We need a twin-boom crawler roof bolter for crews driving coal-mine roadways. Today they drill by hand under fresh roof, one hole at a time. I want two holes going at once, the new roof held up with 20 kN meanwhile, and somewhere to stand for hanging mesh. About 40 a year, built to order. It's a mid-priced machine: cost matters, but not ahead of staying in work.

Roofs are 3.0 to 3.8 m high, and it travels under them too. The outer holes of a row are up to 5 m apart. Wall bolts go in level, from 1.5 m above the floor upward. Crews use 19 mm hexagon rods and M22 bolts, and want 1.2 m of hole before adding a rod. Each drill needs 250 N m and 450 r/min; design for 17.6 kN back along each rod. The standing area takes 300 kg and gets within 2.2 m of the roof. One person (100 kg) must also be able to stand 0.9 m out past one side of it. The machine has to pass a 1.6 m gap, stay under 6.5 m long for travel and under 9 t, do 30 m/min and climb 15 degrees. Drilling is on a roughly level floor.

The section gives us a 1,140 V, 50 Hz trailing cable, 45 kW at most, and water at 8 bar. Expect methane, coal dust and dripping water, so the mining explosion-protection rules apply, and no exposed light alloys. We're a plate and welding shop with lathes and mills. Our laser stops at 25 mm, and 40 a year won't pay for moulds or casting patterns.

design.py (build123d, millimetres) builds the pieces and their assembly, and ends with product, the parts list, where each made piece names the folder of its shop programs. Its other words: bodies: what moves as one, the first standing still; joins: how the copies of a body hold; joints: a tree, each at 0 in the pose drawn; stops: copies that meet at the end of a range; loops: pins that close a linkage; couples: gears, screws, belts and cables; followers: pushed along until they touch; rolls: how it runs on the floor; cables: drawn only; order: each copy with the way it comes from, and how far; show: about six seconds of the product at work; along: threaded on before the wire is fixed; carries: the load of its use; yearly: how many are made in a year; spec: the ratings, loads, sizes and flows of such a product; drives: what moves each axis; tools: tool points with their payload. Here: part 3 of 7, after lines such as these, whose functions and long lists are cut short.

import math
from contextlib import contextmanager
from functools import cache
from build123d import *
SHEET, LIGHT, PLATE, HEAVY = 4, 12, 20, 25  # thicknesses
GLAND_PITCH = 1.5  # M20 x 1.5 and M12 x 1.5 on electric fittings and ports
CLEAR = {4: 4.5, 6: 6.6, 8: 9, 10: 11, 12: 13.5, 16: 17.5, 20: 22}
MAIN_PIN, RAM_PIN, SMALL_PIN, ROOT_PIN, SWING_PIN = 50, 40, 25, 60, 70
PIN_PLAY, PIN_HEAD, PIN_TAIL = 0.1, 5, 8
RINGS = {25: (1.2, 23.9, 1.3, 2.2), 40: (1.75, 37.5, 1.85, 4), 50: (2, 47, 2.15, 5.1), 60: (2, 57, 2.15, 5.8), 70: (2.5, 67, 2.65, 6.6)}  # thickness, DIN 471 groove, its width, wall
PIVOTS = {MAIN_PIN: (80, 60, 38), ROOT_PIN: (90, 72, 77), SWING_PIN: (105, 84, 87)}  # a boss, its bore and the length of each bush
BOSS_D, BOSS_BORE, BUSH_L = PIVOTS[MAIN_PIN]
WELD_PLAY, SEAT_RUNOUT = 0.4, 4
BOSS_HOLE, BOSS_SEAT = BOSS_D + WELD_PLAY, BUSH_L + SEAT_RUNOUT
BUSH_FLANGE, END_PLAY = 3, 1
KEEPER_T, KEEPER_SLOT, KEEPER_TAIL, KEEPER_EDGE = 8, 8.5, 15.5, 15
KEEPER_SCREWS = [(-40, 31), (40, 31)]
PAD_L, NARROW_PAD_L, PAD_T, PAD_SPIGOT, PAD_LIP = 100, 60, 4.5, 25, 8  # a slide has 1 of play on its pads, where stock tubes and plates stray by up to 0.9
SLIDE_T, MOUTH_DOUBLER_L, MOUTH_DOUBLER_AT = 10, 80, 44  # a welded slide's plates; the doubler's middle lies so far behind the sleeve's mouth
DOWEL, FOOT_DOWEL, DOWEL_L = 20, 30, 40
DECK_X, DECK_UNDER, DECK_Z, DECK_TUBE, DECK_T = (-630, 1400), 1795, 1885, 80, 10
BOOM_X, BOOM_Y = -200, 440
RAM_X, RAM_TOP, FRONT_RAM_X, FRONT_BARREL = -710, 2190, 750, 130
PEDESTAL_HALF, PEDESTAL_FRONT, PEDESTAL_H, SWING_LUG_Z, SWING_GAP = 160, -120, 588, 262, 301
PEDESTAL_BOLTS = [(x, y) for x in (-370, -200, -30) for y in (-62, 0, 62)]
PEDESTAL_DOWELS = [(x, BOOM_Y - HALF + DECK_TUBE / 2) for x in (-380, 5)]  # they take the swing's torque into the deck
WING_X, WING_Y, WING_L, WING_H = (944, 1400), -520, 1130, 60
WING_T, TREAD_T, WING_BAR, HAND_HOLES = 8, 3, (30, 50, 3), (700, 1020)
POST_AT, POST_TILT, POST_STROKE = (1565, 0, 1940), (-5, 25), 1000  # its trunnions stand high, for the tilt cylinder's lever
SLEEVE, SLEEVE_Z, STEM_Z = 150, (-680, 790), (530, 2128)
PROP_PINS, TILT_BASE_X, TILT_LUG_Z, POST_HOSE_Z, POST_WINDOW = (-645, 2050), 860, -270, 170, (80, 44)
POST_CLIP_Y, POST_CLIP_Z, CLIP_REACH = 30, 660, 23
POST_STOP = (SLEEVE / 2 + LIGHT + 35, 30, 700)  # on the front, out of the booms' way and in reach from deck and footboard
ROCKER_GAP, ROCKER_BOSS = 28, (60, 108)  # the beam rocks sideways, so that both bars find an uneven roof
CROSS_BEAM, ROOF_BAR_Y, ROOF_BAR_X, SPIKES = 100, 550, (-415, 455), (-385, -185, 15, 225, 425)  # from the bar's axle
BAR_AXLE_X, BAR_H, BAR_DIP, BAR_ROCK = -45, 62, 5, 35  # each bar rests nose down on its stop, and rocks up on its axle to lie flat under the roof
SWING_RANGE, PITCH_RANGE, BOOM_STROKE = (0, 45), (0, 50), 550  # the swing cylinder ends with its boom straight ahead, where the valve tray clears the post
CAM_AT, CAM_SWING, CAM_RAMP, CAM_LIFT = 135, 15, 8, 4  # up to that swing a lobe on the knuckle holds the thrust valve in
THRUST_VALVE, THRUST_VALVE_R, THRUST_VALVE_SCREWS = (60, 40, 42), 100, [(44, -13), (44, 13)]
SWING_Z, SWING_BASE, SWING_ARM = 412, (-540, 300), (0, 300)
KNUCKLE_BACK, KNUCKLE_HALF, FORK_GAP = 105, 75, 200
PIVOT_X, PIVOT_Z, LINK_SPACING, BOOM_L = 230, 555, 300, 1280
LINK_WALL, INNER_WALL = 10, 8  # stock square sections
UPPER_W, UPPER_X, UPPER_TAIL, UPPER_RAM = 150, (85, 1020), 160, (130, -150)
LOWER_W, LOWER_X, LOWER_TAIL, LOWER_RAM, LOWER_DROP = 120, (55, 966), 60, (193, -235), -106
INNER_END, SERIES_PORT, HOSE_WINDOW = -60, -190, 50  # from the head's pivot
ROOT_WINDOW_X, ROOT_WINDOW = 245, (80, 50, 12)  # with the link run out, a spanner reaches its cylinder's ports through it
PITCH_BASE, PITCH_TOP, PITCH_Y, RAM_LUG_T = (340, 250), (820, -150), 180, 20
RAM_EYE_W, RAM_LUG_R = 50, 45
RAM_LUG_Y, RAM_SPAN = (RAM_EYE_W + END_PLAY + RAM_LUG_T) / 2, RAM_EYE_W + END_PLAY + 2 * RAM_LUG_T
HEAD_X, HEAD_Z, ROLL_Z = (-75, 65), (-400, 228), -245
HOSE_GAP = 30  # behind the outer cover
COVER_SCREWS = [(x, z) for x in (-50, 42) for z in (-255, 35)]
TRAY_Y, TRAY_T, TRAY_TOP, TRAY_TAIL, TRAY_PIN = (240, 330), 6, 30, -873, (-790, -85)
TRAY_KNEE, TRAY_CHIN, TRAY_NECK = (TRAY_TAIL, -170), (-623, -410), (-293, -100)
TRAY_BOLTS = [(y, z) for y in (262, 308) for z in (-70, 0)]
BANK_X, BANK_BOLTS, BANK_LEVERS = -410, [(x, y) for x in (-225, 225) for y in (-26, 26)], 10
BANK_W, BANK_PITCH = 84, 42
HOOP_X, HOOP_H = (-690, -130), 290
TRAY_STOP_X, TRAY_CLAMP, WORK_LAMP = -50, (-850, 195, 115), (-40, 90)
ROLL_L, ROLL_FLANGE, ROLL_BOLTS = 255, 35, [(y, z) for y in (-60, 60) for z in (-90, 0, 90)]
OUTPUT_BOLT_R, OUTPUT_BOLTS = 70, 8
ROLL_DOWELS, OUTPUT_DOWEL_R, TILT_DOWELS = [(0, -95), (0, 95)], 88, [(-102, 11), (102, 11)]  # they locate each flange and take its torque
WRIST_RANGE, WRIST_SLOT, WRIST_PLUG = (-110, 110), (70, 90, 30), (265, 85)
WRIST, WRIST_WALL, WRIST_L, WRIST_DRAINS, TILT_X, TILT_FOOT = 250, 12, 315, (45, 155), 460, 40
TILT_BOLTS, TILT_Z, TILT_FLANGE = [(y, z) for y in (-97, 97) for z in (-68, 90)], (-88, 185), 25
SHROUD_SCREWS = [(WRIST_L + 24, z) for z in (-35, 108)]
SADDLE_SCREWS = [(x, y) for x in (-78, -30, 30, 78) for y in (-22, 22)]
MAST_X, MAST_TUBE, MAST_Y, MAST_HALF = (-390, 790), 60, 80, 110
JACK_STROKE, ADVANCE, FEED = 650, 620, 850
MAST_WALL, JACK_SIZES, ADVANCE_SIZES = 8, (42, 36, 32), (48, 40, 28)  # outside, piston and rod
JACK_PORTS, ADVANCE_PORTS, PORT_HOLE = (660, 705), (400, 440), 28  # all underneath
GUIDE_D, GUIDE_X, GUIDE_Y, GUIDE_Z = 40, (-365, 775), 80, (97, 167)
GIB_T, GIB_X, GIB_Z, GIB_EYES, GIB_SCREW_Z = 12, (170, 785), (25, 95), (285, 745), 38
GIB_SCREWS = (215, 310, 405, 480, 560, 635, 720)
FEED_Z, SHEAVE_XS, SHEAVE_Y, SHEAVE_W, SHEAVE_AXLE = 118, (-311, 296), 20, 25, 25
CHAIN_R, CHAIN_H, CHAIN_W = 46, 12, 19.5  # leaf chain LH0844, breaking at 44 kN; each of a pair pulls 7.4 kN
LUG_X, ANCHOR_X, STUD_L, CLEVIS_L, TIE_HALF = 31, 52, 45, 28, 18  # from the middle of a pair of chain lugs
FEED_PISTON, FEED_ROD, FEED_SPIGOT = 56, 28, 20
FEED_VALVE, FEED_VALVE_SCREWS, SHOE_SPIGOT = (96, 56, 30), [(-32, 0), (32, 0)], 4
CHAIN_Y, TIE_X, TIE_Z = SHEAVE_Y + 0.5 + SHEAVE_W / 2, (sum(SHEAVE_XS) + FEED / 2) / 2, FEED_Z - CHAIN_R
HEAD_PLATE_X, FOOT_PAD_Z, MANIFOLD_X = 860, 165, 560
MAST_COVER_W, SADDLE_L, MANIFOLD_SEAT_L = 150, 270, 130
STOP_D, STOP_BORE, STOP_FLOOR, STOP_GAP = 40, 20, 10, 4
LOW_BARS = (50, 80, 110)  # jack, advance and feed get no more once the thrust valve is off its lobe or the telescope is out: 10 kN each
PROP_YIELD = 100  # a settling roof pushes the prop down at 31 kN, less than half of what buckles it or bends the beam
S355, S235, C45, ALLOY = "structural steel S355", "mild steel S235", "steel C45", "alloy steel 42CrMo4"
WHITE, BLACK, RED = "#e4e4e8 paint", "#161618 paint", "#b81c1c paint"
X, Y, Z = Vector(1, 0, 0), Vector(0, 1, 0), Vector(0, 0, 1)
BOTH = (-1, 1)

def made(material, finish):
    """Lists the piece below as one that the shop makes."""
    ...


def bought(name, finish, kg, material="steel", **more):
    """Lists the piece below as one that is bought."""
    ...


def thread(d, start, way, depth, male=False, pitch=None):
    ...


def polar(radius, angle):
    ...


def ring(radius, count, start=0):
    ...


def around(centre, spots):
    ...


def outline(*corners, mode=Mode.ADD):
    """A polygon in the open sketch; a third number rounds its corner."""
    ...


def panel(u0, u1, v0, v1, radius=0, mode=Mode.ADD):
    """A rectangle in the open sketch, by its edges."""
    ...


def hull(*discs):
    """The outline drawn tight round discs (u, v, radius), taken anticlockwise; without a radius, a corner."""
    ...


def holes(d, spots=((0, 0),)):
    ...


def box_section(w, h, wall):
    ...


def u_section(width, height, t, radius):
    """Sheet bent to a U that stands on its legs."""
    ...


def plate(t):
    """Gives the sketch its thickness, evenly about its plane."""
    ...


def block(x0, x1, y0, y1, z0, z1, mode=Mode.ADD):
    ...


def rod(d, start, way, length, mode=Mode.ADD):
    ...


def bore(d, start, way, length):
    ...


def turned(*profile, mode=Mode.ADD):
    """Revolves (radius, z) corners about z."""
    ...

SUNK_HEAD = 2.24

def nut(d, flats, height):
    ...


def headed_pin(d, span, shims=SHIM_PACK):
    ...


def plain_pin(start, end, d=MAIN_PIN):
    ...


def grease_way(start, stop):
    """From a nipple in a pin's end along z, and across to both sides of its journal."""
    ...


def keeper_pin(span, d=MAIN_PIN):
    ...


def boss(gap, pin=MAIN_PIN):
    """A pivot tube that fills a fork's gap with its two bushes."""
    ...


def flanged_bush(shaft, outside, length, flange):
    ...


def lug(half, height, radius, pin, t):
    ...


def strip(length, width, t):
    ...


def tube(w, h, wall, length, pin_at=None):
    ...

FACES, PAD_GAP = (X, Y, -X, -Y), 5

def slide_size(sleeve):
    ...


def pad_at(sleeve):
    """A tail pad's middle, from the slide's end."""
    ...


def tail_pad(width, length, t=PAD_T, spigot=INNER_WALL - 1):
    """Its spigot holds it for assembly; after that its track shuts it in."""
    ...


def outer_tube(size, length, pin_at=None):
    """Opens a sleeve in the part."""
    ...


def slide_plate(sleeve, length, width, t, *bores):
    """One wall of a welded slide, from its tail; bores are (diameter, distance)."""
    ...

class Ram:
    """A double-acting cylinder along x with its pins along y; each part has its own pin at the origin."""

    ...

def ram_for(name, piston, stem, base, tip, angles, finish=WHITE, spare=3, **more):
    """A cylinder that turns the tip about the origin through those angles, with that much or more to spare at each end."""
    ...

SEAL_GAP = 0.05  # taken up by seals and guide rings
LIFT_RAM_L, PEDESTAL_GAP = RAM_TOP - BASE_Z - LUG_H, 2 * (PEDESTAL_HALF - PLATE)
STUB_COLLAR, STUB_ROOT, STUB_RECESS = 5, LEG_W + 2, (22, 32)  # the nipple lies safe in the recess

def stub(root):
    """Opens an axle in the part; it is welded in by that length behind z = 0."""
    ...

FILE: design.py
@made(S355, WHITE)
def make_wing_side():
    with BuildPart() as part:
        with BuildSketch():
            outline((-WING_H / 2 + 3, -WING_H / 2, 28), (WING_L, -WING_H / 2), (WING_L, WING_H / 2), (-WING_H / 2 + 3, WING_H / 2, 28))
            holes(SMALL_PIN)
        plate(WING_T)
    return part.part


WING_GAP, WING_BARS, TREAD_START = WING_X[1] - WING_X[0] - 2 * WING_T, (120, 600, WING_L - WING_BAR[0] / 2), 60


@made(S235, WHITE)
def make_wing_bar():
    return tube(*WING_BAR, WING_GAP)


@made(S235, WHITE)
def make_wing_tread():
    with BuildPart() as part:
        with BuildSketch():
            panel(TREAD_START, WING_L, -WING_GAP / 2, WING_GAP / 2)
            with Locations(*[(y, side * (WING_GAP / 2 - 45)) for y in HAND_HOLES for side in BOTH]):
                SlotOverall(120, 36, mode=Mode.SUBTRACT)  # to lift it and let it down by
        plate(TREAD_T)
    return part.part


@made(S355, WHITE)
def make_wing_lug():
    return lug(40, WING_H / 2, 25, SMALL_PIN, PLATE)


@made(ALLOY, "blackened steel")
def make_wing_pin():
    return headed_pin(SMALL_PIN, WING_T + END_PLAY + PLATE, shims=0)


# ================================================================ roof support
NOSE_GAP, TRUNNION_L = SLEEVE + 2 * (HEAVY + BUSH_FLANGE) + END_PLAY, HEAVY + BUSH_FLANGE + HEAVY - 1
SMALL_LUG_H, TILT_LUG_H = 72, 46
TILT_BASE = (TILT_BASE_X - POST_AT[0], DECK_UNDER - SMALL_LUG_H - POST_AT[2])
TILT_TOP = (-SLEEVE / 2 - LIGHT - TILT_LUG_H, TILT_LUG_Z)
TILT_RAM = ram_for("post_tilt", 90, 45, TILT_BASE, TILT_TOP, [-a for a in POST_TILT], "#3a3a3c paint")
STEM = slide_size(SLEEVE)
PROP_RAM = Ram("prop", 63, 40, PROP_PINS[1] - PROP_PINS[0] - POST_STROKE, POST_STROKE, SMALL_PIN, (SLEEVE - 2 * LINK_WALL - END_PLAY, STEM - 2 * INNER_WALL - END_PLAY), ports="both ports at its base, ",
               holding=f"a check valve and a yield valve set to {PROP_YIELD} bar")
ROCKER_H, ROCKER_SPAN = ROCKER_GAP + CROSS_BEAM / 2, ROCKER_BOSS[1] + END_PLAY + 2 * RAM_LUG_T
ROCKER_Z, CAP_HALF = STEM_Z[1] + PLATE + ROCKER_H, 150
BEAM_HALF = ROOF_BAR_Y - BUSH_L / 2 - STUB_COLLAR - HEAVY
ROCK = math.degrees(math.atan2(ROCKER_H, CAP_HALF) - math.asin(CROSS_BEAM / 2 / math.hypot(ROCKER_H, CAP_HALF)))  # until the beam meets the cap


@made(S355, WHITE)
def make_deck_nose():
    edge, under = DECK_X[1] - POST_AT[0], DECK_UNDER - POST_AT[2]
    with BuildPart() as part:
        with BuildSketch():
            outline((edge - 150, under), (edge - 110, under - 63), (edge + 50, under - 63, 40), (70, -60, 40), (70, 62, 30), (-60, 62, 30), (edge, under + DECK_TUBE + 5), (edge, under))
            holes(MAIN_PIN)
            holes(10, KEEPER_SCREWS)
        plate(HEAVY)
    return part.part


POST_WINDOWS = (X, Y, -X)  # to each side and to the rear: hoses and spanner reach the prop's ports through them


@made(S355, WHITE)
def make_post_sleeve():
    with BuildPart() as part:
        outer_tube(SLEEVE, SLEEVE_Z[1] - SLEEVE_Z[0], PROP_PINS[0] - SLEEVE_Z[0])
        with BuildSketch(*[Plane(way * (SLEEVE / 2) + Z * POST_HOSE_Z, Z, way) for way in POST_WINDOWS]):
            SlotOverall(*POST_WINDOW)
        extrude(amount=-LINK_WALL, mode=Mode.SUBTRACT)
    return part.part


@made(S355, WHITE)
def make_post_doubler():
    return strip(SLEEVE - 4 * LINK_WALL, 180, LIGHT)


def eye_plate(reach, radius, d):
    """A tab that is welded on by the edge at that reach from its hole."""
    with BuildPart() as part:
        with BuildSketch():
            outline((-radius, -reach), (radius, -reach), (radius, radius, radius - 1), (-radius, radius, radius - 1))
            holes(d)
        plate(LIGHT)
    return part.part


@made(S355, WHITE)
def make_stop_bracket():
    return eye_plate(POST_STOP[0] - SLEEVE / 2, 25, 20)


@made(S355, WHITE)
def make_post_clip():
    return eye_plate(CLIP_REACH, 22, 22)


@made(S355, WHITE)
def make_trunnion_pad():
    with BuildPart() as part:
        with BuildSketch():
            RectangleRounded(110, 150, 15)
            holes(BOSS_BORE)
        plate(HEAVY)
    return part.part


@made("phosphor bronze", "bronze")
def make_trunnion_bush():
    return flanged_bush(MAIN_PIN, BOSS_BORE, HEAVY - 1, BUSH_FLANGE)


TRUNNION_GREASE = (-KEEPER_TAIL, TRUNNION_L - HEAVY / 2)


@made(ALLOY, RED)
def make_trunnion():
    with BuildPart() as part:
        add(keeper_pin(TRUNNION_L))
        grease_way(*TRUNNION_GREASE)
    return part.part


@made(S355, WHITE)
def make_small_lug():
    return lug(48, SMALL_LUG_H, RAM_LUG_R, RAM_PIN, RAM_LUG_T)


@made(S355, WHITE)
def make_post_lug():
    return lug(55, TILT_LUG_H, RAM_LUG_R, RAM_PIN, RAM_LUG_T)


@made(ALLOY, RED)
def make_sleeve_pin():
    return headed_pin(SMALL_PIN, SLEEVE, shims=0)


@made(ALLOY, RED)
def make_stem_pin():
    return headed_pin(SMALL_PIN, STEM, shims=0)


@made(S355, BLACK)
def make_post_stem_flange():
    return slide_plate(SLEEVE, STEM_Z[1] - STEM_Z[0], STEM, SLIDE_T)


@made(S355, BLACK)
def make_post_stem_web():
    return slide_plate(SLEEVE, STEM_Z[1] - STEM_Z[0], STEM - 2 * SLIDE_T, INNER_WALL, (SMALL_PIN, PROP_PINS[1] - STEM_Z[0]))


@made(S355, WHITE)
def make_post_cap():
    return strip(ROCKER_SPAN + 12, 2 * CAP_HALF, PLATE)


@made(S355, WHITE)
def make_rocker_lug():
    """It runs the cap's whole length, and stiffens the ends that stop the beam."""
    return lug(CAP_HALF, ROCKER_H, RAM_LUG_R, RAM_PIN, RAM_LUG_T)

@made(ALLOY, "blackened steel")
def make_rocker_pin():
    return headed_pin(RAM_PIN, ROCKER_SPAN)


@made(S355, WHITE)
def make_roof_beam():
    with BuildPart() as part:
        with BuildSketch():
            box_section(CROSS_BEAM, CROSS_BEAM, 8)
        plate(2 * BEAM_HALF)
        bore(ROCKER_BOSS[0] + WELD_PLAY, (-CROSS_BEAM / 2, 0, 0), X, CROSS_BEAM)
    return part.part


def hub(outside, inside, length):
    r, half = outside / 2, length / 2
    with BuildPart() as part:
        turned((inside / 2, 1 - half), (inside / 2 + 1, -half), (r - 1, -half), (r, 1 - half), (r, half - 1), (r - 1, half), (inside / 2 + 1, half), (inside / 2, half - 1))
    return part.part


@made(S355, WHITE)
def make_rocker_boss():
    return hub(ROCKER_BOSS[0], RAM_PIN + 0.2, ROCKER_BOSS[1])


@made(S355, "blackened steel")
def make_bar_axle():
    with BuildPart() as part:
        stub(PLATE + 2)
    return part.part


@made(S355, WHITE)
def make_bar_hub():
    return hub(BOSS_D, BOSS_BORE, BUSH_L)


@made(S355, WHITE)
def make_beam_end():
    """Its origin is on the bar's axle; its two upper corners stop the bar."""
    front, rear, low = CROSS_BEAM / 2 - BAR_AXLE_X + 4, -90, -CROSS_BEAM / 2 - 4
    stops = [(x, (BAR_H + x * math.sin(math.radians(rise))) / math.cos(math.radians(rise))) for x, rise in ((front, -BAR_DIP), (rear, BAR_ROCK - BAR_DIP))]
    with BuildPart() as part:
        with BuildSketch():
            outline((rear / 2, low, 15), (front, low), stops[0], (-20, -low), stops[1])
            holes(BOSS_HOLE)
        plate(HEAVY)
    return part.part


@made(S355, WHITE)
def make_roof_bar():
    with BuildPart() as part:
        with BuildSketch():
            panel(*ROOF_BAR_X, -45, 45, 10)
            holes(16.3, [(x, 0) for x in SPIKES])
        plate(LIGHT)
    return part.part


@made(S355, WHITE)
def make_roof_bar_web():
    rear, front = ROOF_BAR_X[0] + 10, ROOF_BAR_X[1] - 10
    with BuildPart() as part:
        with BuildSketch():
            outline((rear, BAR_H), (rear, BAR_H - 25), (-60, -BAR_H), (100, -BAR_H), (front, BAR_H - 25), (front, BAR_H))
            holes(BOSS_HOLE)
        plate(LIGHT)
    return part.part


@made(S355, WHITE)
def make_roof_spike():
    with BuildPart() as part:
        turned((0, -10), (7.5, -10), (8, -9.5), (8, 0), (13, 0), (13, 5), (3, 24), (0, 24))
    return part.part


# ================================================================ boom pedestal and knuckle
RAM_EYE = (RAM_X - BOOM_X, RAM_TOP - DECK_Z)
PEDESTAL_ROOF = -353
SWING_RAM = ram_for("swing", 110, 55, SWING_BASE, SWING_ARM, [-a for a in SWING_RANGE], spare=0.5)
PITCH_RAM = ram_for("pitch", 100, 50, (PITCH_BASE[0] - PIVOT_X, PITCH_BASE[1] - PIVOT_Z), PITCH_TOP, PITCH_RANGE, ports="both ports at its base, ", blocks=True)
UPPER_SLIDE, LOWER_SLIDE = slide_size(UPPER_W), slide_size(LOWER_W)
# The upper telescope cylinder's ring and the lower one's piston have the same area.
IN_SERIES = "a port through its rod, rephasing, "
UPPER_RAM_UNIT = Ram("upper_telescope", 85, 40, BOOM_L + UPPER_RAM[1] - UPPER_RAM[0], BOOM_STROKE, SMALL_PIN, (UPPER_W - 2 * LINK_WALL - END_PLAY, UPPER_SLIDE - 2 * SLIDE_T - END_PLAY), outside=97,
                      ports=IN_SERIES + "a 3/2 pilot valve in its base that the piston holds in when home, ", foot=60)
LOWER_RAM_UNIT = Ram("lower_telescope", 75, 45, BOOM_L + LOWER_RAM[1] - LOWER_RAM[0], BOOM_STROKE, SMALL_PIN, (LOWER_W - END_PLAY, LOWER_SLIDE - END_PLAY), outside=86, ports=IN_SERIES)
KNUCKLE_FACE, FORK_HALF = KNUCKLE_BACK + HEAVY, FORK_GAP / 2 + HEAVY
HUB_Z = (SWING_LUG_Z + BUSH_FLANGE + 6, SWING_LUG_Z + SWING_GAP - BUSH_FLANGE - 7)
CHEEK_Z = (PIVOT_Z - LINK_SPACING - 65, PIVOT_Z + 62)
KNUCKLE_WING, SHELF_L, PITCH_ROOT = PITCH_Y + 50, 130, (PITCH_BASE[1] - RAM_LUG_R, PITCH_BASE[1] + 140)


@made(S355, WHITE)
def make_pedestal_foot():
    with BuildPart() as part:
        with BuildSketch():
            panel(DECK_X[0] - BOOM_X, 35, -PEDESTAL_HALF, PEDESTAL_HALF, 10)
            holes(20, PEDESTAL_BOLTS)
            holes(FOOT_DOWEL, [(x, side * y) for x, y in PEDESTAL_DOWELS for side in BOTH])  # either hand
        plate(HEAVY)
    return part.part


@made(S355, WHITE)
def make_pedestal_side():
    with BuildPart() as part:
        with BuildSketch():
            hull((DECK_X[0] - BOOM_X + 10, HEAVY), (PEDESTAL_FRONT, HEAVY), (PEDESTAL_FRONT, PEDESTAL_H), (PEDESTAL_ROOF, PEDESTAL_H), (*RAM_EYE, 62))
            holes(MAIN_PIN, [RAM_EYE])
        plate(PLATE)
    return part.part


def swing_lug(screws=()):
    half = PEDESTAL_GAP / 2
    with BuildPart() as part:
        with BuildSketch():
            hull((PEDESTAL_ROOF, -half), (PEDESTAL_FRONT, -half), (0, 0, KNUCKLE_BACK - 5), (PEDESTAL_FRONT, half), (PEDESTAL_ROOF, half))
            holes(SWING_PIN)
            if screws:
                holes(6, screws)
        plate(HEAVY)
    return part.part


@made(S355, WHITE)
def make_swing_lug():
    return swing_lug()


@made(S355, WHITE)
def make_lower_swing_lug():
    return swing_lug([Vector(THRUST_VALVE_R + x, y).rotate(Axis.Z, CAM_AT) for x, y in THRUST_VALVE_SCREWS])


THRUST_UNIT = "roller-plunger pilot valve 3/2, spring return, G 1/4, 200 bar"
PLUNGER_Z, PLUNGER_ROLLER, PLUNGER_TRAVEL = HUB_Z[0] + HEAVY / 2 - SWING_LUG_Z, 16, 5


@bought(THRUST_UNIT, "zinc steel", 0.7)
def make_thrust_valve():
    length, width, height = THRUST_VALVE
    with BuildPart() as part:
        block(0, length, -width / 2, width / 2, 0, height)
        bore(12.1, (0, 0, PLUNGER_Z), X, 38)
        bore(18.1, (10, 0, PLUNGER_Z), X, 6 + PLUNGER_TRAVEL)
        for p in THRUST_VALVE_SCREWS:
            bore(CLEAR[6], (*p, 0), Z, height)
    return part.part


@bought(THRUST_UNIT, "ground steel", 0.06)
def make_thrust_plunger():
    centre = KNUCKLE_HALF + PLUNGER_ROLLER / 2 - THRUST_VALVE_R
    with BuildPart() as part:
        rod(12, (centre, 0, PLUNGER_Z), X, 30 - centre)
        rod(18, (10, 0, PLUNGER_Z), X, 6)
        rod(PLUNGER_ROLLER, (centre, 0, PLUNGER_Z - 7), Z, 14)
    return part.part


@made(S355, WHITE)
def make_pedestal_shin():
    return strip(PEDESTAL_GAP, SWING_LUG_Z - 2 * HEAVY, PLATE)


@made(S355, WHITE)
def make_pedestal_breast():
    return strip(PEDESTAL_GAP, SWING_GAP, PLATE)


@made(S355, WHITE)
def make_pedestal_back():
    return strip(PEDESTAL_GAP, 220, LIGHT)


PEDESTAL_RIB_H, PEDESTAL_RIB_GAP = 90, 60


@made(S355, WHITE)
def make_pedestal_rib():
    """One stands on the foot at each side of its rear screws, and carries their pull to the sides."""
    return strip(PEDESTAL_GAP, PEDESTAL_RIB_H, LIGHT)


DIAPHRAGM_X = (-440, PEDESTAL_FRONT - 1.5 * PLATE)


@made(S355, WHITE)
def make_pedestal_diaphragm():
    """It backs the side where the swing cylinder's lugs stand."""
    return strip(DIAPHRAGM_X[1] - DIAPHRAGM_X[0], PEDESTAL_GAP, LIGHT)


@made(ALLOY, RED)
def make_swing_pin():
    return headed_pin(SWING_PIN, SWING_GAP + 2 * HEAVY)


@made(S355, WHITE)
def make_swing_boss():
    return boss(SWING_GAP, SWING_PIN)


@made(S355, WHITE)
def make_knuckle_rib():
    start, end, crest = CAM_AT - CAM_RAMP / 2, CAM_AT + CAM_SWING, KNUCKLE_HALF + CAM_LIFT
    with BuildPart() as part:
        with BuildSketch():
            with BuildLine():  # the lobe for the thrust valve
                CenterArc((0, 0), crest, start, end - start)
                Polyline(polar(crest, end), polar(KNUCKLE_HALF, end + CAM_RAMP), (0, 0), polar(KNUCKLE_HALF, start - CAM_RAMP), polar(crest, start))
            make_face()
            hull((KNUCKLE_BACK, -FORK_HALF), (KNUCKLE_BACK, FORK_HALF), (0, 0, KNUCKLE_HALF))
            holes(PIVOTS[SWING_PIN][0] + WELD_PLAY)
        plate(HEAVY)
    return part.part


@made(S355, WHITE)
def make_knuckle_web():
    return strip(KNUCKLE_BACK, HUB_Z[1] - HUB_Z[0] - 2 * HEAVY, PLATE)


@made(S355, WHITE)
def make_knuckle_back():
    with BuildPart() as part:
        with BuildSketch():
            outline((-FORK_HALF, CHEEK_Z[0]), (KNUCKLE_WING, CHEEK_Z[0]), (KNUCKLE_WING, SWING_Z + 50), (FORK_HALF, SWING_Z + 130), (FORK_HALF, CHEEK_Z[1]), (-FORK_HALF, CHEEK_Z[1]))
        plate(HEAVY)
    return part.part


@made(S355, WHITE)
def make_knuckle_cheek():
    front, low = PIVOT_X + 80, PIVOT_Z - LINK_SPACING
    with BuildPart() as part:
        with BuildSketch():
            outline((KNUCKLE_FACE, CHEEK_Z[0]), (front, CHEEK_Z[0], 35), (front, CHEEK_Z[1], 35), (KNUCKLE_FACE, CHEEK_Z[1]))
            holes(ROOT_PIN, [(PIVOT_X, PIVOT_Z), (PIVOT_X, low)])
            holes(10, [(PIVOT_X + u, z) for u, v in KEEPER_SCREWS for z in (PIVOT_Z - v, low + v)])
        plate(HEAVY)
    return part.part


@made(S355, WHITE)
def make_swing_arm():
    with BuildPart() as part:
        with BuildSketch():
            hull((5, KNUCKLE_HALF), (KNUCKLE_BACK, KNUCKLE_HALF), (KNUCKLE_BACK, KNUCKLE_WING), (*SWING_ARM, RAM_LUG_R))
            holes(RAM_PIN, [SWING_ARM])
        plate(RAM_LUG_T)
    return part.part


@made(S355, WHITE)
def make_swing_base_lug():
    (x, y), r = SWING_BASE, RAM_LUG_R
    with BuildPart() as part:
        with BuildSketch():
            outline((x + 330, PEDESTAL_HALF), (x + r, y - 75, 20), (x + r, y + r, r - 1), (x - r, y + r, r - 1), (x - r, y - 35), (x + 45, PEDESTAL_HALF))
            holes(RAM_PIN, [SWING_BASE])
        plate(RAM_LUG_T)
    return part.part


@made(S355, WHITE)
def make_pitch_base_lug():
    with BuildPart() as part:
        with BuildSketch():
            hull((KNUCKLE_FACE, PITCH_ROOT[0]), (*PITCH_BASE, RAM_LUG_R), (KNUCKLE_FACE, PITCH_ROOT[1]))
            holes(RAM_PIN, [PITCH_BASE])
        plate(RAM_LUG_T)
    return part.part


@made(S355, WHITE)
def make_knuckle_shelf():
    return strip(SHELF_L, KNUCKLE_WING - FORK_HALF, PLATE)


@made(S355, WHITE)
def make_pitch_top_lug():
    return lug(62, -PITCH_TOP[1] - UPPER_W / 2 - HEAVY, RAM_LUG_R, RAM_PIN, RAM_LUG_T)


@made(S355, WHITE)
def make_pitch_bracket():
    """It runs on to the sleeve's mouth, and backs the wall where the mouth pad bears."""
    mouth = UPPER_X[1] - PITCH_TOP[0]
    with BuildPart() as part:
        with BuildSketch():
            outline((-130, 15 - UPPER_W / 2), (mouth, 15 - UPPER_W / 2), (mouth, UPPER_W / 2), (70, PITCH_Y + 50), (-70, PITCH_Y + 50), (-130, UPPER_W / 2))
        plate(HEAVY)
    return part.part


@made(S355, WHITE)
def make_pitch_gusset():
    side, foot, top = UPPER_W / 2, -UPPER_W / 2, UPPER_W / 2 - 2 * LINK_WALL
    with BuildPart() as part:
        with BuildSketch():
            outline((side, foot), (PITCH_Y + 45, foot), (PITCH_Y + 45, foot + 15), (side + 15, top), (side, top))
        plate(PLATE)
    return part.part


@made(ALLOY, "blackened steel")
def make_ram_pin():
    return headed_pin(RAM_PIN, RAM_SPAN)


@made(ALLOY, RED)
def make_root_pin():
    return keeper_pin(2 * FORK_HALF, ROOT_PIN)


# ================================================================ boom links
@made(S355, WHITE)
def make_link_boss():
    return boss(FORK_GAP)


@made(S355, WHITE)
def make_root_boss():
    return boss(FORK_GAP, ROOT_PIN)


@made(S355, WHITE)
def make_upper_sleeve():
    with BuildPart() as part:
        outer_tube(UPPER_W, UPPER_X[1] - UPPER_X[0], UPPER_RAM[0] - UPPER_X[0])
        with BuildSketch(Plane((0, 0, ROOT_WINDOW_X - UPPER_X[0]), Z, X)):
            RectangleRounded(*ROOT_WINDOW)
        extrude(amount=UPPER_W / 2, both=True, mode=Mode.SUBTRACT)
    return part.part


@made(S355, WHITE)
def make_lower_sleeve():
    with BuildPart() as part:
        outer_tube(LOWER_W, LOWER_X[1] - LOWER_X[0])
    return part.part


UPPER_REACH = BOOM_L - UPPER_TAIL  # from the slide's tail to the head's pivot


@made(S355, BLACK)
def make_upper_slide_flange():
    return slide_plate(UPPER_W, UPPER_REACH + INNER_END, UPPER_SLIDE, SLIDE_T, (HOSE_WINDOW, UPPER_REACH + SERIES_PORT))


@made(S355, BLACK)
def make_upper_slide_web():
    return slide_plate(UPPER_W, UPPER_REACH + INNER_END, UPPER_SLIDE - 2 * SLIDE_T, SLIDE_T, (SMALL_PIN, UPPER_REACH + UPPER_RAM[1]))


@made(S355, BLACK)
def make_lower_slide():
    with BuildPart() as part:
        with BuildSketch():
            box_section(LOWER_SLIDE, LOWER_SLIDE, INNER_WALL)
        extrude(amount=BOOM_L + INNER_END - LOWER_TAIL)
        for way in FACES:
            bore(PAD_SPIGOT, way * (LOWER_SLIDE / 2) + Z * pad_at(LOWER_W), -way, INNER_WALL)
    return part.part


def link_ear(pivot, pin, *discs, window=False):
    with BuildPart() as part:
        with BuildSketch():
            hull(*discs)
            holes(PIVOTS[pivot][0] + WELD_PLAY)
            holes(SMALL_PIN, [pin])
            if window:
                with Locations((ROOT_WINDOW_X, 0)):
                    RectangleRounded(*ROOT_WINDOW, mode=Mode.SUBTRACT)
        plate(PLATE)
    return part.part


@made(S355, WHITE)
def make_upper_root_ear():
    return link_ear(ROOT_PIN, (UPPER_RAM[0], 0), (0, 0, 66), (320, -40, 10), (320, 40, 10), window=True)


@made(S355, WHITE)
def make_lower_root_ear():
    return link_ear(ROOT_PIN, (LOWER_RAM[0], LOWER_DROP), (0, 0, 60), (LOWER_RAM[0], LOWER_DROP, 36), (235, 24, 10))


@made(S355, BLACK)
def make_upper_tip_ear():
    return link_ear(MAIN_PIN, (UPPER_RAM[1], 0), (0, 0, 52), (-225, 20, 10), (-225, -20, 10))


@made(S355, WHITE)
def make_lower_tip_ear():
    return link_ear(MAIN_PIN, (LOWER_RAM[1], LOWER_DROP), (0, 0, 52), (-260, 12, 10), (LOWER_RAM[1], LOWER_DROP, 36))


@made(ALLOY, RED)
def make_sleeve_ram_pin():
    return headed_pin(SMALL_PIN, UPPER_W + 2 * PLATE)


@made(ALLOY, RED)
def make_slide_ram_pin():
    """The upper slide and the lower sleeve are of one width, and share it."""
    return headed_pin(SMALL_PIN, UPPER_SLIDE + 2 * PLATE)


@made(ALLOY, RED)
def make_tip_ram_pin():
    return headed_pin(SMALL_PIN, LOWER_SLIDE + 2 * PLATE)


# ================================================================ boom head and valve tray
@made(S355, WHITE)
def make_head_cheek():
    with BuildPart() as part:
        with BuildSketch():
            outline((HEAD_X[0], -LINK_SPACING - 45), (-20, HEAD_Z[0]), (HEAD_X[1], HEAD_Z[0]), (HEAD_X[1], HEAD_Z[1]), (HEAD_X[0] - 37, HEAD_Z[1]), (HEAD_X[0] - 37, 10), (HEAD_X[0], -25))
            holes(MAIN_PIN, [(0, 0), (0, -LINK_SPACING)])
            holes(8, COVER_SCREWS)
        plate(HEAVY)
    return part.part


@made(S355, WHITE)
def make_head_face():
    with BuildPart() as part:
        with BuildSketch():
            outline((-FORK_HALF, HEAD_Z[0]), (FORK_HALF, HEAD_Z[0]), (FORK_HALF, TRAY_NECK[1] - 90), (TRAY_Y[1], TRAY_NECK[1]), (TRAY_Y[1], TRAY_TOP), (FORK_HALF, TRAY_TOP, 20), (FORK_HALF, HEAD_Z[1]), (-FORK_HALF, HEAD_Z[1]))
            holes(CLEAR[16], around((0, ROLL_Z), ROLL_BOLTS))
            holes(CLEAR[12], TRAY_BOLTS)
            holes(DOWEL, around((0, ROLL_Z), ROLL_DOWELS))
            holes(20, [WORK_LAMP])
        plate(HEAVY)
    return part.part


HEAD_ROOF_L = HEAD_X[1] - HEAD_X[0] + 37 + HEAVY


@made(S355, WHITE)
def make_head_roof():
    return strip(HEAD_ROOF_L, 2 * FORK_HALF, LIGHT)


@made(S235, WHITE)
def make_pin_cover():
    with BuildPart() as part:
        with BuildSketch():
            panel(HEAD_X[0] + 2, HEAD_X[1] - 2, -LINK_SPACING - 40, 55, 8)
            holes(CLEAR[8], COVER_SCREWS)
        plate(SHEET)
    return part.part


@made(S235, WHITE)
def make_cover_spacer():
    with BuildPart() as part:
        with BuildSketch():
            Circle(8)
            holes(CLEAR[8])
        extrude(amount=HOSE_GAP)
    return part.part


@made(ALLOY, "blackened steel")
def make_head_pin():
    with BuildPart() as part:
        plain_pin(0.3, 2 * FORK_HALF - 0.3)
    return part.part


TRAY_W, TRAY_MID, TRAY_FRONT = TRAY_Y[1] - TRAY_Y[0], sum(TRAY_Y) / 2, HEAD_X[1] - PLATE
TRAY_GAP = TRAY_W - 2 * TRAY_T


@made(S235, WHITE)
def make_tray_side():
    with BuildPart() as part:
        with BuildSketch():
            outline((TRAY_TAIL, TRAY_TOP), (*TRAY_KNEE, 20), (*TRAY_CHIN, 20), (*TRAY_NECK, 40), (TRAY_FRONT, TRAY_NECK[1]), (TRAY_FRONT, TRAY_TOP))
            holes(SMALL_PIN, [TRAY_PIN])
        plate(TRAY_T)
    return part.part


@made(S235, WHITE)
def make_tray_end():
    with BuildPart() as part:
        with BuildSketch():
            panel(*TRAY_Y, TRAY_NECK[1], TRAY_TOP)
            holes(12, TRAY_BOLTS)
        plate(PLATE)
    return part.part


@made(S235, WHITE)
def make_tray_top():
    with BuildPart() as part:
        with BuildSketch():
            panel(TRAY_TAIL + 130, TRAY_FRONT, -TRAY_GAP / 2, TRAY_GAP / 2)
            holes(10, around((BANK_X, 0), BANK_BOLTS))
            holes(20, [(TRAY_STOP_X, 0)])
        plate(LIGHT)
    return part.part


@made(S235, WHITE)
def make_tray_belly():
    return strip(300, TRAY_GAP, TRAY_T)


@made(S235, WHITE)
def make_bundle_clamp():
    """The hoses are drawn through it and tied; from here to the pedestal they hang free."""
    y, z = TRAY_CLAMP[1:]
    with BuildPart() as part:
        with BuildSketch():
            outline((TRAY_Y[0], TRAY_TOP - 50), (TRAY_Y[0], TRAY_TOP), (y + 58, z - 30), (y + 58, z + 58, 50), (y - 58, z + 58, 50), (y - 58, z - 40, 30))
            holes(90, [(y, z)])
        plate(LIGHT)
    return part.part


@made(ALLOY, RED)
def make_tray_pin():
    return headed_pin(SMALL_PIN, TRAY_W, shims=0)


@made(S235, WHITE)
def make_lever_guard():
    with BuildPart() as part:
        with BuildSketch():
            u_section(HOOP_X[1] - HOOP_X[0], HOOP_H, TRAY_T, 8)
        plate(TRAY_GAP - 10)
    return part.part


BANK = "open-centre lever valve bank, 200 bar, with a water valve and ten sections with flow regulators; three in tandem, with port reliefs piloted up from {}, {} and {} bar".format(*LOW_BARS)


@bought(BANK, BLACK, 30, "cast iron")
def make_valve_bank():
    with BuildPart() as part:
        with BuildSketch():
            Rectangle(480, BANK_W)
            holes(CLEAR[10], BANK_BOLTS)
        extrude(amount=12)
        for k in range(BANK_LEVERS):
            x = (k - (BANK_LEVERS - 1) / 2) * BANK_PITCH
            block(x + 1 - BANK_PITCH / 2, x - 1 + BANK_PITCH / 2, -BANK_W / 2, BANK_W / 2, 12, 95)
            rod(24, (x, -26, 95), Z, 40)  # hose port
            rod(12, (x, 22, 95), Z, 90)
            rod(30, (x, 22, 175), Z, 42)
        block(-205, 205, -36, -16, 130, 150)
    return part.part


# ================================================================ wrist
ROLL_TORQUE, TILT_TORQUE = 6500, 2500
ROLL_UNIT = f"helical rotary actuator, {WRIST_RANGE[1] - WRIST_RANGE[0]} degrees, {ROLL_TORQUE} N m at 200 bar, holding 17 kN m, with counterbalance valve"
TILT_UNIT = f"foot-mounted helical rotary actuator, {WRIST_RANGE[1] - WRIST_RANGE[0]} degrees, {TILT_TORQUE} N m at 200 bar, holding 6 kN m, with counterbalance valve"
TILT_REACH, OUTPUT_DOWELS = TILT_X - WRIST_L, ring(OUTPUT_DOWEL_R, 2, 180 / OUTPUT_BOLTS)
DOWEL_SLIP, DOWEL_ROOM = DOWEL + 0.04, DOWEL_L / 2 + 3


@bought(ROLL_UNIT, BLACK, 62, threads=[thread(16, (*p, 0), Z, 28) for p in ROLL_BOLTS])
def make_roll_housing():
    with BuildPart() as part:
        with BuildSketch():
            RectangleRounded(250, 250, 45)
        extrude(amount=ROLL_L)
        bore(150, (0, 0, 40), Z, ROLL_L)
        for p in ROLL_BOLTS:
            bore(16, (*p, 0), Z, 28)
        for p in ROLL_DOWELS:
            bore(DOWEL_SLIP, (*p, 0), Z, DOWEL_ROOM)
    return part.part


@bought(ROLL_UNIT, "ground steel", 28, threads=[thread(16, (*p, ROLL_L + ROLL_FLANGE), -Z, 28) for p in ring(OUTPUT_BOLT_R, OUTPUT_BOLTS)])
def make_roll_shaft():
    with BuildPart() as part:
        turned((0, 40.1), (74.95, 40.1), (74.95, ROLL_L + 0.1), (105, ROLL_L + 0.1), (105, ROLL_L + ROLL_FLANGE), (0, ROLL_L + ROLL_FLANGE))
        for p in ring(OUTPUT_BOLT_R, OUTPUT_BOLTS):
            bore(16, (*p, ROLL_L + ROLL_FLANGE), -Z, 28)
        for u, v in OUTPUT_DOWELS:
            for side in BOTH:  # for either hand
                bore(DOWEL_SLIP, (u, side * v, ROLL_L + ROLL_FLANGE), -Z, DOWEL_ROOM)
    return part.part


@made(S355, WHITE)
def make_wrist_flange():
    with BuildPart() as part:
        with BuildSketch():
            RectangleRounded(WRIST, WRIST, 2 * WRIST_WALL)
            holes(CLEAR[16], ring(OUTPUT_BOLT_R, OUTPUT_BOLTS))
            holes(DOWEL, OUTPUT_DOWELS)
        plate(PLATE)
    return part.part


@made(S355, WHITE)
def make_wrist_tube():
    with BuildPart() as part:
        with BuildSketch():
            box_section(WRIST, WRIST, WRIST_WALL)
        extrude(amount=WRIST_L - 2 * PLATE)
        for z in WRIST_DRAINS:
            bore(16, (0, -WRIST / 2, z), Y, WRIST)
        with BuildSketch(Plane((WRIST / 2, 0, WRIST_SLOT[0]), Z, X)):
            SlotOverall(*WRIST_SLOT[1:])
        extrude(amount=-WRIST_WALL, mode=Mode.SUBTRACT)
        for side in BOTH:  # drains, for either hand
            bore(12, (WRIST / 2, side * WRIST_PLUG[1], WRIST_PLUG[0] - PLATE), -X, WRIST_WALL)
    return part.part


@made(S355, WHITE)
def make_wrist_face():
    with BuildPart() as part:
        with BuildSketch():
            RectangleRounded(WRIST, WRIST, 2 * WRIST_WALL)
            holes(168)
            holes(16, TILT_BOLTS)
            holes(DOWEL, TILT_DOWELS)
        plate(PLATE)
    return part.part


@bought(TILT_UNIT, BLACK, 34, threads=[thread(8, (x - TILT_X, side * (WRIST / 2 - SHEET), z), -Y * side, 14) for x, z in SHROUD_SCREWS for side in BOTH])
def make_tilt_housing():
    half = WRIST / 2 - SHEET
    with BuildPart() as part:
        turned((0, TILT_Z[0] - 26), (100, TILT_Z[0] - 26), (110, TILT_Z[0] - 16), (110, TILT_Z[0]), (80, TILT_Z[0]), (80, TILT_Z[1]), (0, TILT_Z[1]))
        block(-TILT_REACH, TILT_FOOT - TILT_REACH, -half, half, TILT_Z[0] - 10, WRIST / 2)
        block(-TILT_REACH, 0, -55, 55, TILT_Z[0], WRIST / 2)
        bore(110, (0, 0, -50), Z, 300)
        for y, z in TILT_BOLTS:
            bore(CLEAR[16], (-TILT_REACH, y, z), X, TILT_FOOT)
        for y, z in TILT_DOWELS:
            bore(DOWEL_SLIP, (-TILT_REACH, y, z), X, DOWEL_ROOM)
        for x, z in SHROUD_SCREWS:
            for side in BOTH:
                bore(8, (x - TILT_X, side * half, z), -Y * side, 14)
    return part.part


@bought(TILT_UNIT, WHITE, 15, threads=[thread(12, (*p, TILT_Z[1] + TILT_FLANGE), -Z, 20) for p in SADDLE_SCREWS])
def make_tilt_shaft():
    with BuildPart() as part:
        turned((0, -49.9), (54.95, -49.9), (54.95, TILT_Z[1] + 0.1), (100, TILT_Z[1] + 0.1), (100, TILT_Z[1] + TILT_FLANGE), (0, TILT_Z[1] + TILT_FLANGE))
        for p in SADDLE_SCREWS:
            bore(12, (*p, TILT_Z[1] + TILT_FLANGE), -Z, 20)
    return part.part


SHROUD_L, SHROUD_R, SHROUD_BACK = 262, 32, WRIST_L + 4


@made(S235, WHITE)
def make_tilt_shroud():
    with BuildPart() as part:
        with BuildSketch(Plane.XY.offset(TILT_Z[0] + 2)):
            u_section(WRIST, SHROUD_L, SHEET, SHROUD_R)
        extrude(amount=TILT_Z[1] - TILT_Z[0] + 18)
        with BuildSketch(Plane.YZ):
            with Locations((TILT_X - SHROUD_BACK + 8, 55)):
                SlotOverall(92, 44, rotation=90)
            with Locations(*[(x - SHROUD_BACK, z) for x, z in SHROUD_SCREWS]):
                Circle(CLEAR[8] / 2)
        extrude(amount=WRIST, both=True, mode=Mode.SUBTRACT)
    return part.part


# ================================================================ feed
JACK_Z, TIE_SCREWS = MAST_TUBE / 2, [(side * 9, TIE_Z) for side in BOTH]
GUIDE_SPOTS = [(side * GUIDE_Y, z) for side in BOTH for z in GUIDE_Z]
PAD_SCREWS, MANIFOLD_BOLTS = [(0, -45), (0, 45)], [(-40, 0), (40, 0)]


def countersunk(d, spots, t):
    with Locations(*[(*p, t / 2) for p in spots]):
        CounterSinkHole(CLEAR[d] / 2, SUNK_HEAD * d / 2, t, 90)


@made(S355, WHITE)
def make_mast_saddle():
    with BuildPart() as part:
        with BuildSketch():
            RectangleRounded(SADDLE_L, 2 * MAST_HALF + 20, 10)
        plate(PLATE)
        countersunk(12, SADDLE_SCREWS, PLATE)
    return part.part


@made(S355, WHITE)
def make_mast_tube():
    with BuildPart() as part:
        with BuildSketch():
            box_section(MAST_TUBE, MAST_TUBE, MAST_WALL)
        extrude(amount=MAST_X[1] - MAST_X[0])
        for x in GIB_SCREWS:
            bore(8, (GIB_SCREW_Z - JACK_Z, -MAST_TUBE / 2, x - MAST_X[0]), Y, MAST_TUBE)
        for x in JACK_PORTS:  # for the jack's unions
            bore(PORT_HOLE, (-MAST_TUBE / 2, 0, x - MAST_X[0]), X, MAST_TUBE / 2)
    return part.part


@made(S355, WHITE)
def make_mast_tail():
    with BuildPart() as part:
        with BuildSketch():
            panel(-MAST_HALF, MAST_HALF, 0, MAST_TUBE, 5)
            holes(CLEAR[16], [(y, JACK_Z) for y in (-MAST_Y, 0, MAST_Y)])
        plate(PLATE)
    return part.part


@made(S355, WHITE)
def make_mast_nose():
    with BuildPart() as part:
        with BuildSketch():
            panel(-MAST_HALF, MAST_HALF, -25, MAST_TUBE + 1, 5)
            panel(-34, 34, 0, 2 * MAST_TUBE, 5, Mode.SUBTRACT)
            holes(JACK_SIZES[0] + 0.4, [(side * MAST_Y, JACK_Z) for side in BOTH])
        plate(LIGHT)
    return part.part


@made(S355, WHITE)
def make_manifold_seat():
    with BuildPart() as part:
        with BuildSketch():
            Rectangle(MANIFOLD_SEAT_L, 2 * MAST_HALF - 30)
            holes(10, MANIFOLD_BOLTS)
        plate(LIGHT)
    return part.part


def mast_cover(start, end, ports=()):
    """It closes the mast's underside between the tubes."""
    with BuildPart() as part:
        with BuildSketch():
            panel(start + 8, end - 8, -MAST_COVER_W / 2, MAST_COVER_W / 2)
            for x in ports:
                holes(PORT_HOLE, [(x, 0)])
        plate(SHEET)
    return part.part


@made(S235, WHITE)
def make_mast_tail_cover():
    return mast_cover(MAST_X[0], -SADDLE_L / 2)


@made(S235, WHITE)
def make_mast_cover():
    return mast_cover(SADDLE_L / 2, MANIFOLD_X - MANIFOLD_SEAT_L / 2, ADVANCE_PORTS)


MANIFOLD, MANIFOLD_PORTS, PORT_D, PORT_DEPTH = (120, 160, 50), (-60, -22, 22, 60), 20, 20


@made(C45, "blackened steel")
def make_manifold():
    with BuildPart() as part:
        Box(*MANIFOLD)
        for p in MANIFOLD_BOLTS:
            bore(CLEAR[10], (*p, -MANIFOLD[2] / 2), Z, MANIFOLD[2])
        for y in MANIFOLD_PORTS:
            bore(PORT_D - GLAND_PITCH, (-MANIFOLD[0] / 2, y, 0), X, MANIFOLD[0])
            for side in BOTH:
                bore(PORT_D, (side * MANIFOLD[0] / 2, y, 0), -X * side, PORT_DEPTH)
    return part.part


def jack_barrel(outside, piston, stem, length, stroke):
    """A slim cylinder along z that is screwed on by its base."""
    with BuildPart() as part:
        turned((0, 0), (outside / 2, 0), (outside / 2, length), (stem / 2 + SEAL_GAP, length), (stem / 2 + SEAL_GAP, 90 + stroke), (piston / 2, 90 + stroke), (piston / 2, 40), (0, 40))
        bore(16, (0, 0, 0), Z, 28)
    return part.part


def jack_rod(piston, stem, length, end):
    with BuildPart() as part:
        turned((0, 40), (piston / 2 - SEAL_GAP, 40), (piston / 2 - SEAL_GAP, 90), (stem / 2, 90), (stem / 2, length), (0, length))
        bore(end, (0, 0, length), -Z, 28)
    return part.part


JACK_UNIT = f"hydraulic cylinder 36/32 x {JACK_STROKE} with long guide and a 42CrMo4 rod, both ports at its head, tapped ends, 200 bar"
ADVANCE_UNIT = f"hydraulic cylinder 40/28 x {ADVANCE} with holding valve, both ports at its head, tapped ends, 200 bar"
FEED_UNIT = f"through-rod hydraulic cylinder {FEED_PISTON}/{FEED_ROD} x {FEED // 2} with sheave axles, both ports in the tail of its rod, 200 bar"
JACK_L, ADVANCE_L = HEAD_PLATE_X - MAST_X[0], GUIDE_X[1] - MAST_X[0]


@bought(JACK_UNIT, BLACK, 4.6, threads=[thread(16, (0, 0, 0), Z, 28)])
def make_jack_barrel():
    return jack_barrel(*JACK_SIZES, MAST_X[1] - MAST_X[0] + LIGHT, JACK_STROKE)


@bought(JACK_UNIT, "chrome", 7.7, threads=[thread(16, (0, 0, JACK_L), -Z, 28)])
def make_jack_rod():
    return jack_rod(*JACK_SIZES[1:], JACK_L, 16)


@bought(ADVANCE_UNIT, BLACK, 6, threads=[thread(16, (0, 0, 0), Z, 28)])
def make_advance_barrel():
    return jack_barrel(*ADVANCE_SIZES, ADVANCE_L - 60, ADVANCE)


@bought(ADVANCE_UNIT, "chrome", 5.7, threads=[thread(12, (0, 0, ADVANCE_L), -Z, 28)])
def make_advance_rod():
    return jack_rod(*ADVANCE_SIZES[1:], ADVANCE_L, 12)

@made(C45, "blackened steel")
def make_advance_stop():
    """It stands on the frame's nose, and meets the head plate before anything else of the frame can."""
    length, r = HEAD_PLATE_X - STOP_GAP - GUIDE_X[1] - HEAVY, STOP_D / 2
    with BuildPart() as part:
        turned((CLEAR[12] / 2, 0), (r - 1, 0), (r, 1), (r, length - 1), (r - 1, length), (STOP_BORE / 2, length), (STOP_BORE / 2, STOP_FLOOR), (CLEAR[12] / 2, STOP_FLOOR))
    return part.part


FEED_ROOM, FEED_ENDS = (SHEAVE_XS[0] + 68, SHEAVE_XS[1] - 68), (GUIDE_X[0] - HEAVY - 22, GUIDE_X[1] + HEAVY - 0.5)
END_BLOCK, SHOES = 21, [x - way * 15 for way, x in zip(BOTH, SHEAVE_XS)]  # the barrel's end blocks reach so far from its axis


@bought(FEED_UNIT, "chrome", 5.8, threads=[thread(12, (0, 0, FEED_ENDS[1]), -Z, 20)])
def make_feed_rod():
    """Its shoulders bear on the frame's ends, and a bolt clamps its nose. Two ways run from its tail, one to each side of the piston."""
    piston, r, spigot = (FEED_ROOM[0] + FEED / 2, FEED_ROOM[1]), FEED_ROD / 2, FEED_SPIGOT / 2 - 0.03
    with BuildPart() as part:
        turned((0, FEED_ENDS[0]), (spigot, FEED_ENDS[0]), (spigot, GUIDE_X[0]), (r, GUIDE_X[0]), (r, GUIDE_X[1]), (spigot, GUIDE_X[1]), (spigot, FEED_ENDS[1]), (0, FEED_ENDS[1]))
        rod(FEED_PISTON - 0.1, (0, 0, piston[0]), Z, piston[1] - piston[0])
        for side, face in zip(BOTH, piston):
            bore(6, (side * 4, 0, FEED_ENDS[0]), Z, face + side * 5 + 4 - FEED_ENDS[0])
            bore(5, (side * 4, 0, face + side * 5), X * side, FEED_ROD)
        bore(12, (0, 0, FEED_ENDS[1]), -Z, 20)
    return part.part


@bought("double counterbalance valve in a steel block, sealed on a 20 mm ported rod end, G 3/8, 210 bar", WHITE, 1.1)
def make_feed_valve():
    """No hose lies between it and the cylinder, so the carriage stays where it is if one bursts."""
    with BuildPart() as part:
        with BuildSketch():
            RectangleRounded(*FEED_VALVE[:2], 3)
            holes(CLEAR[8], FEED_VALVE_SCREWS)
        extrude(amount=FEED_VALVE[2])
        bore(FEED_SPIGOT + 0.04, (0, 0, 0), Z, GUIDE_X[0] - HEAVY - FEED_ENDS[0] + 1)
        for p in FEED_VALVE_SCREWS:
            bore(15, (*p, FEED_VALVE[2]), -Z, 8)
    return part.part


@made("acetal (POM)", "black plastic")
def make_barrel_shoe():
    """It slides on the chain tie, and keeps the feed barrel from rolling about its rod."""
    return tail_pad(2 * TIE_HALF, NARROW_PAD_L, FEED_Z - END_BLOCK - TIE_Z - PLATE / 2 - 0.2, SHOE_SPIGOT)


@bought(FEED_UNIT, "#55555a paint", 6.5)
def make_feed_barrel():
    groove, slot = RINGS[SHEAVE_AXLE][1:3]
    end = SHEAVE_Y + HUB_W
    with BuildPart() as part:
        rod(FEED_PISTON + 10, (0, 0, FEED_ROOM[0] - 18), Z, FEED_ROOM[1] - FEED_ROOM[0] + 36)
        for way, z in zip(BOTH, SHEAVE_XS):
            block(-END_BLOCK, END_BLOCK, -SHEAVE_Y, SHEAVE_Y, *sorted((z + way * 20, z - way * 51)))
            for side in BOTH:
                rod(SHEAVE_AXLE - PIN_PLAY, (0, 0, z), Y * side, end + 0.1)
                rod(groove, (0, 0, z), Y * side, end + slot + 0.3)
                rod(SHEAVE_AXLE - PIN_PLAY, (0, side * (end + slot + 0.1), z), Y * side, 3)
        for z in SHOES:
            bore(PAD_SPIGOT, (-END_BLOCK, 0, z), X, SHOE_SPIGOT + 0.5)
        bore(FEED_ROD + 0.1, (0, 0, GUIDE_X[0]), Z, GUIDE_X[1] - GUIDE_X[0])
        bore(FEED_PISTON, (0, 0, FEED_ROOM[0]), Z, FEED_ROOM[1] - FEED_ROOM[0])
    return part.part


CHAIN_ROLLER, HUB_W, RACE = "flanged chain roller for LH0844 leaf chain, tread 80, bore 25, on a sealed full-complement roller bearing, 40 kN static", 20, (19, 24)


@bought(CHAIN_ROLLER, "ground steel", 0.7, "bearing steel 100Cr6")
def make_sheave():
    tread, flange, (small, large) = CHAIN_R - CHAIN_H / 2, (SHEAVE_W - CHAIN_W - 0.5) / 2, (r + 0.03 for r in RACE)
    with BuildPart() as part:
        turned((small, 0.5), (tread + 7, 0.5), (tread + 7, flange), (tread, flange + 0.5), (tread, SHEAVE_W - flange + 0.5), (tread + 7, SHEAVE_W - flange + 1), (tread + 7, SHEAVE_W + 0.5),
               (small, SHEAVE_W + 0.5), (small, HUB_W - 3.95), (large, HUB_W - 3.95), (large, 3.95), (small, 3.95))
    return part.part


@bought(CHAIN_ROLLER, "ground steel", 0.15, "bearing steel 100Cr6")
def make_sheave_hub():  # the inner ring with its rollers
    r, (small, large) = SHEAVE_AXLE / 2 - 0.04, RACE
    with BuildPart() as part:
        turned((r, 0), (small, 0), (small, 4), (large, 4), (large, HUB_W - 4), (small, HUB_W - 4), (small, HUB_W), (r, HUB_W))
    return part.part


@bought("anchor bolt M10 for LH0844 leaf chain, with its pin and cotters", "blackened steel", 0.07, threads=[thread(10, (0, 0, 0), -Z, STUD_L, True)])
def make_chain_anchor():
    with BuildPart() as part:
        rod(10, (0, 0, 0), -Z, STUD_L)
        block(-CHAIN_H / 2, CHAIN_H / 2, -CHAIN_W / 2, CHAIN_W / 2, 0, CLEVIS_L)
        block(-CHAIN_H, CHAIN_H, -CHAIN_H / 2, CHAIN_H / 2, CLEVIS_L - 14, CLEVIS_L, Mode.SUBTRACT)  # for the chain's end link
        rod(5, (0, -CHAIN_W / 2, CLEVIS_L - 7), Y, CHAIN_W)
    return part.part


def make_stud_nut():
    with BuildPart() as part:
        add(nut(10, 16, 8.4))
        turned((5, 8.4), (7.5, 8.4), (6.4, 11.4), (5, 11.4))
    return part.part


def make_jam_nut():
    return nut(10, 16, 5)
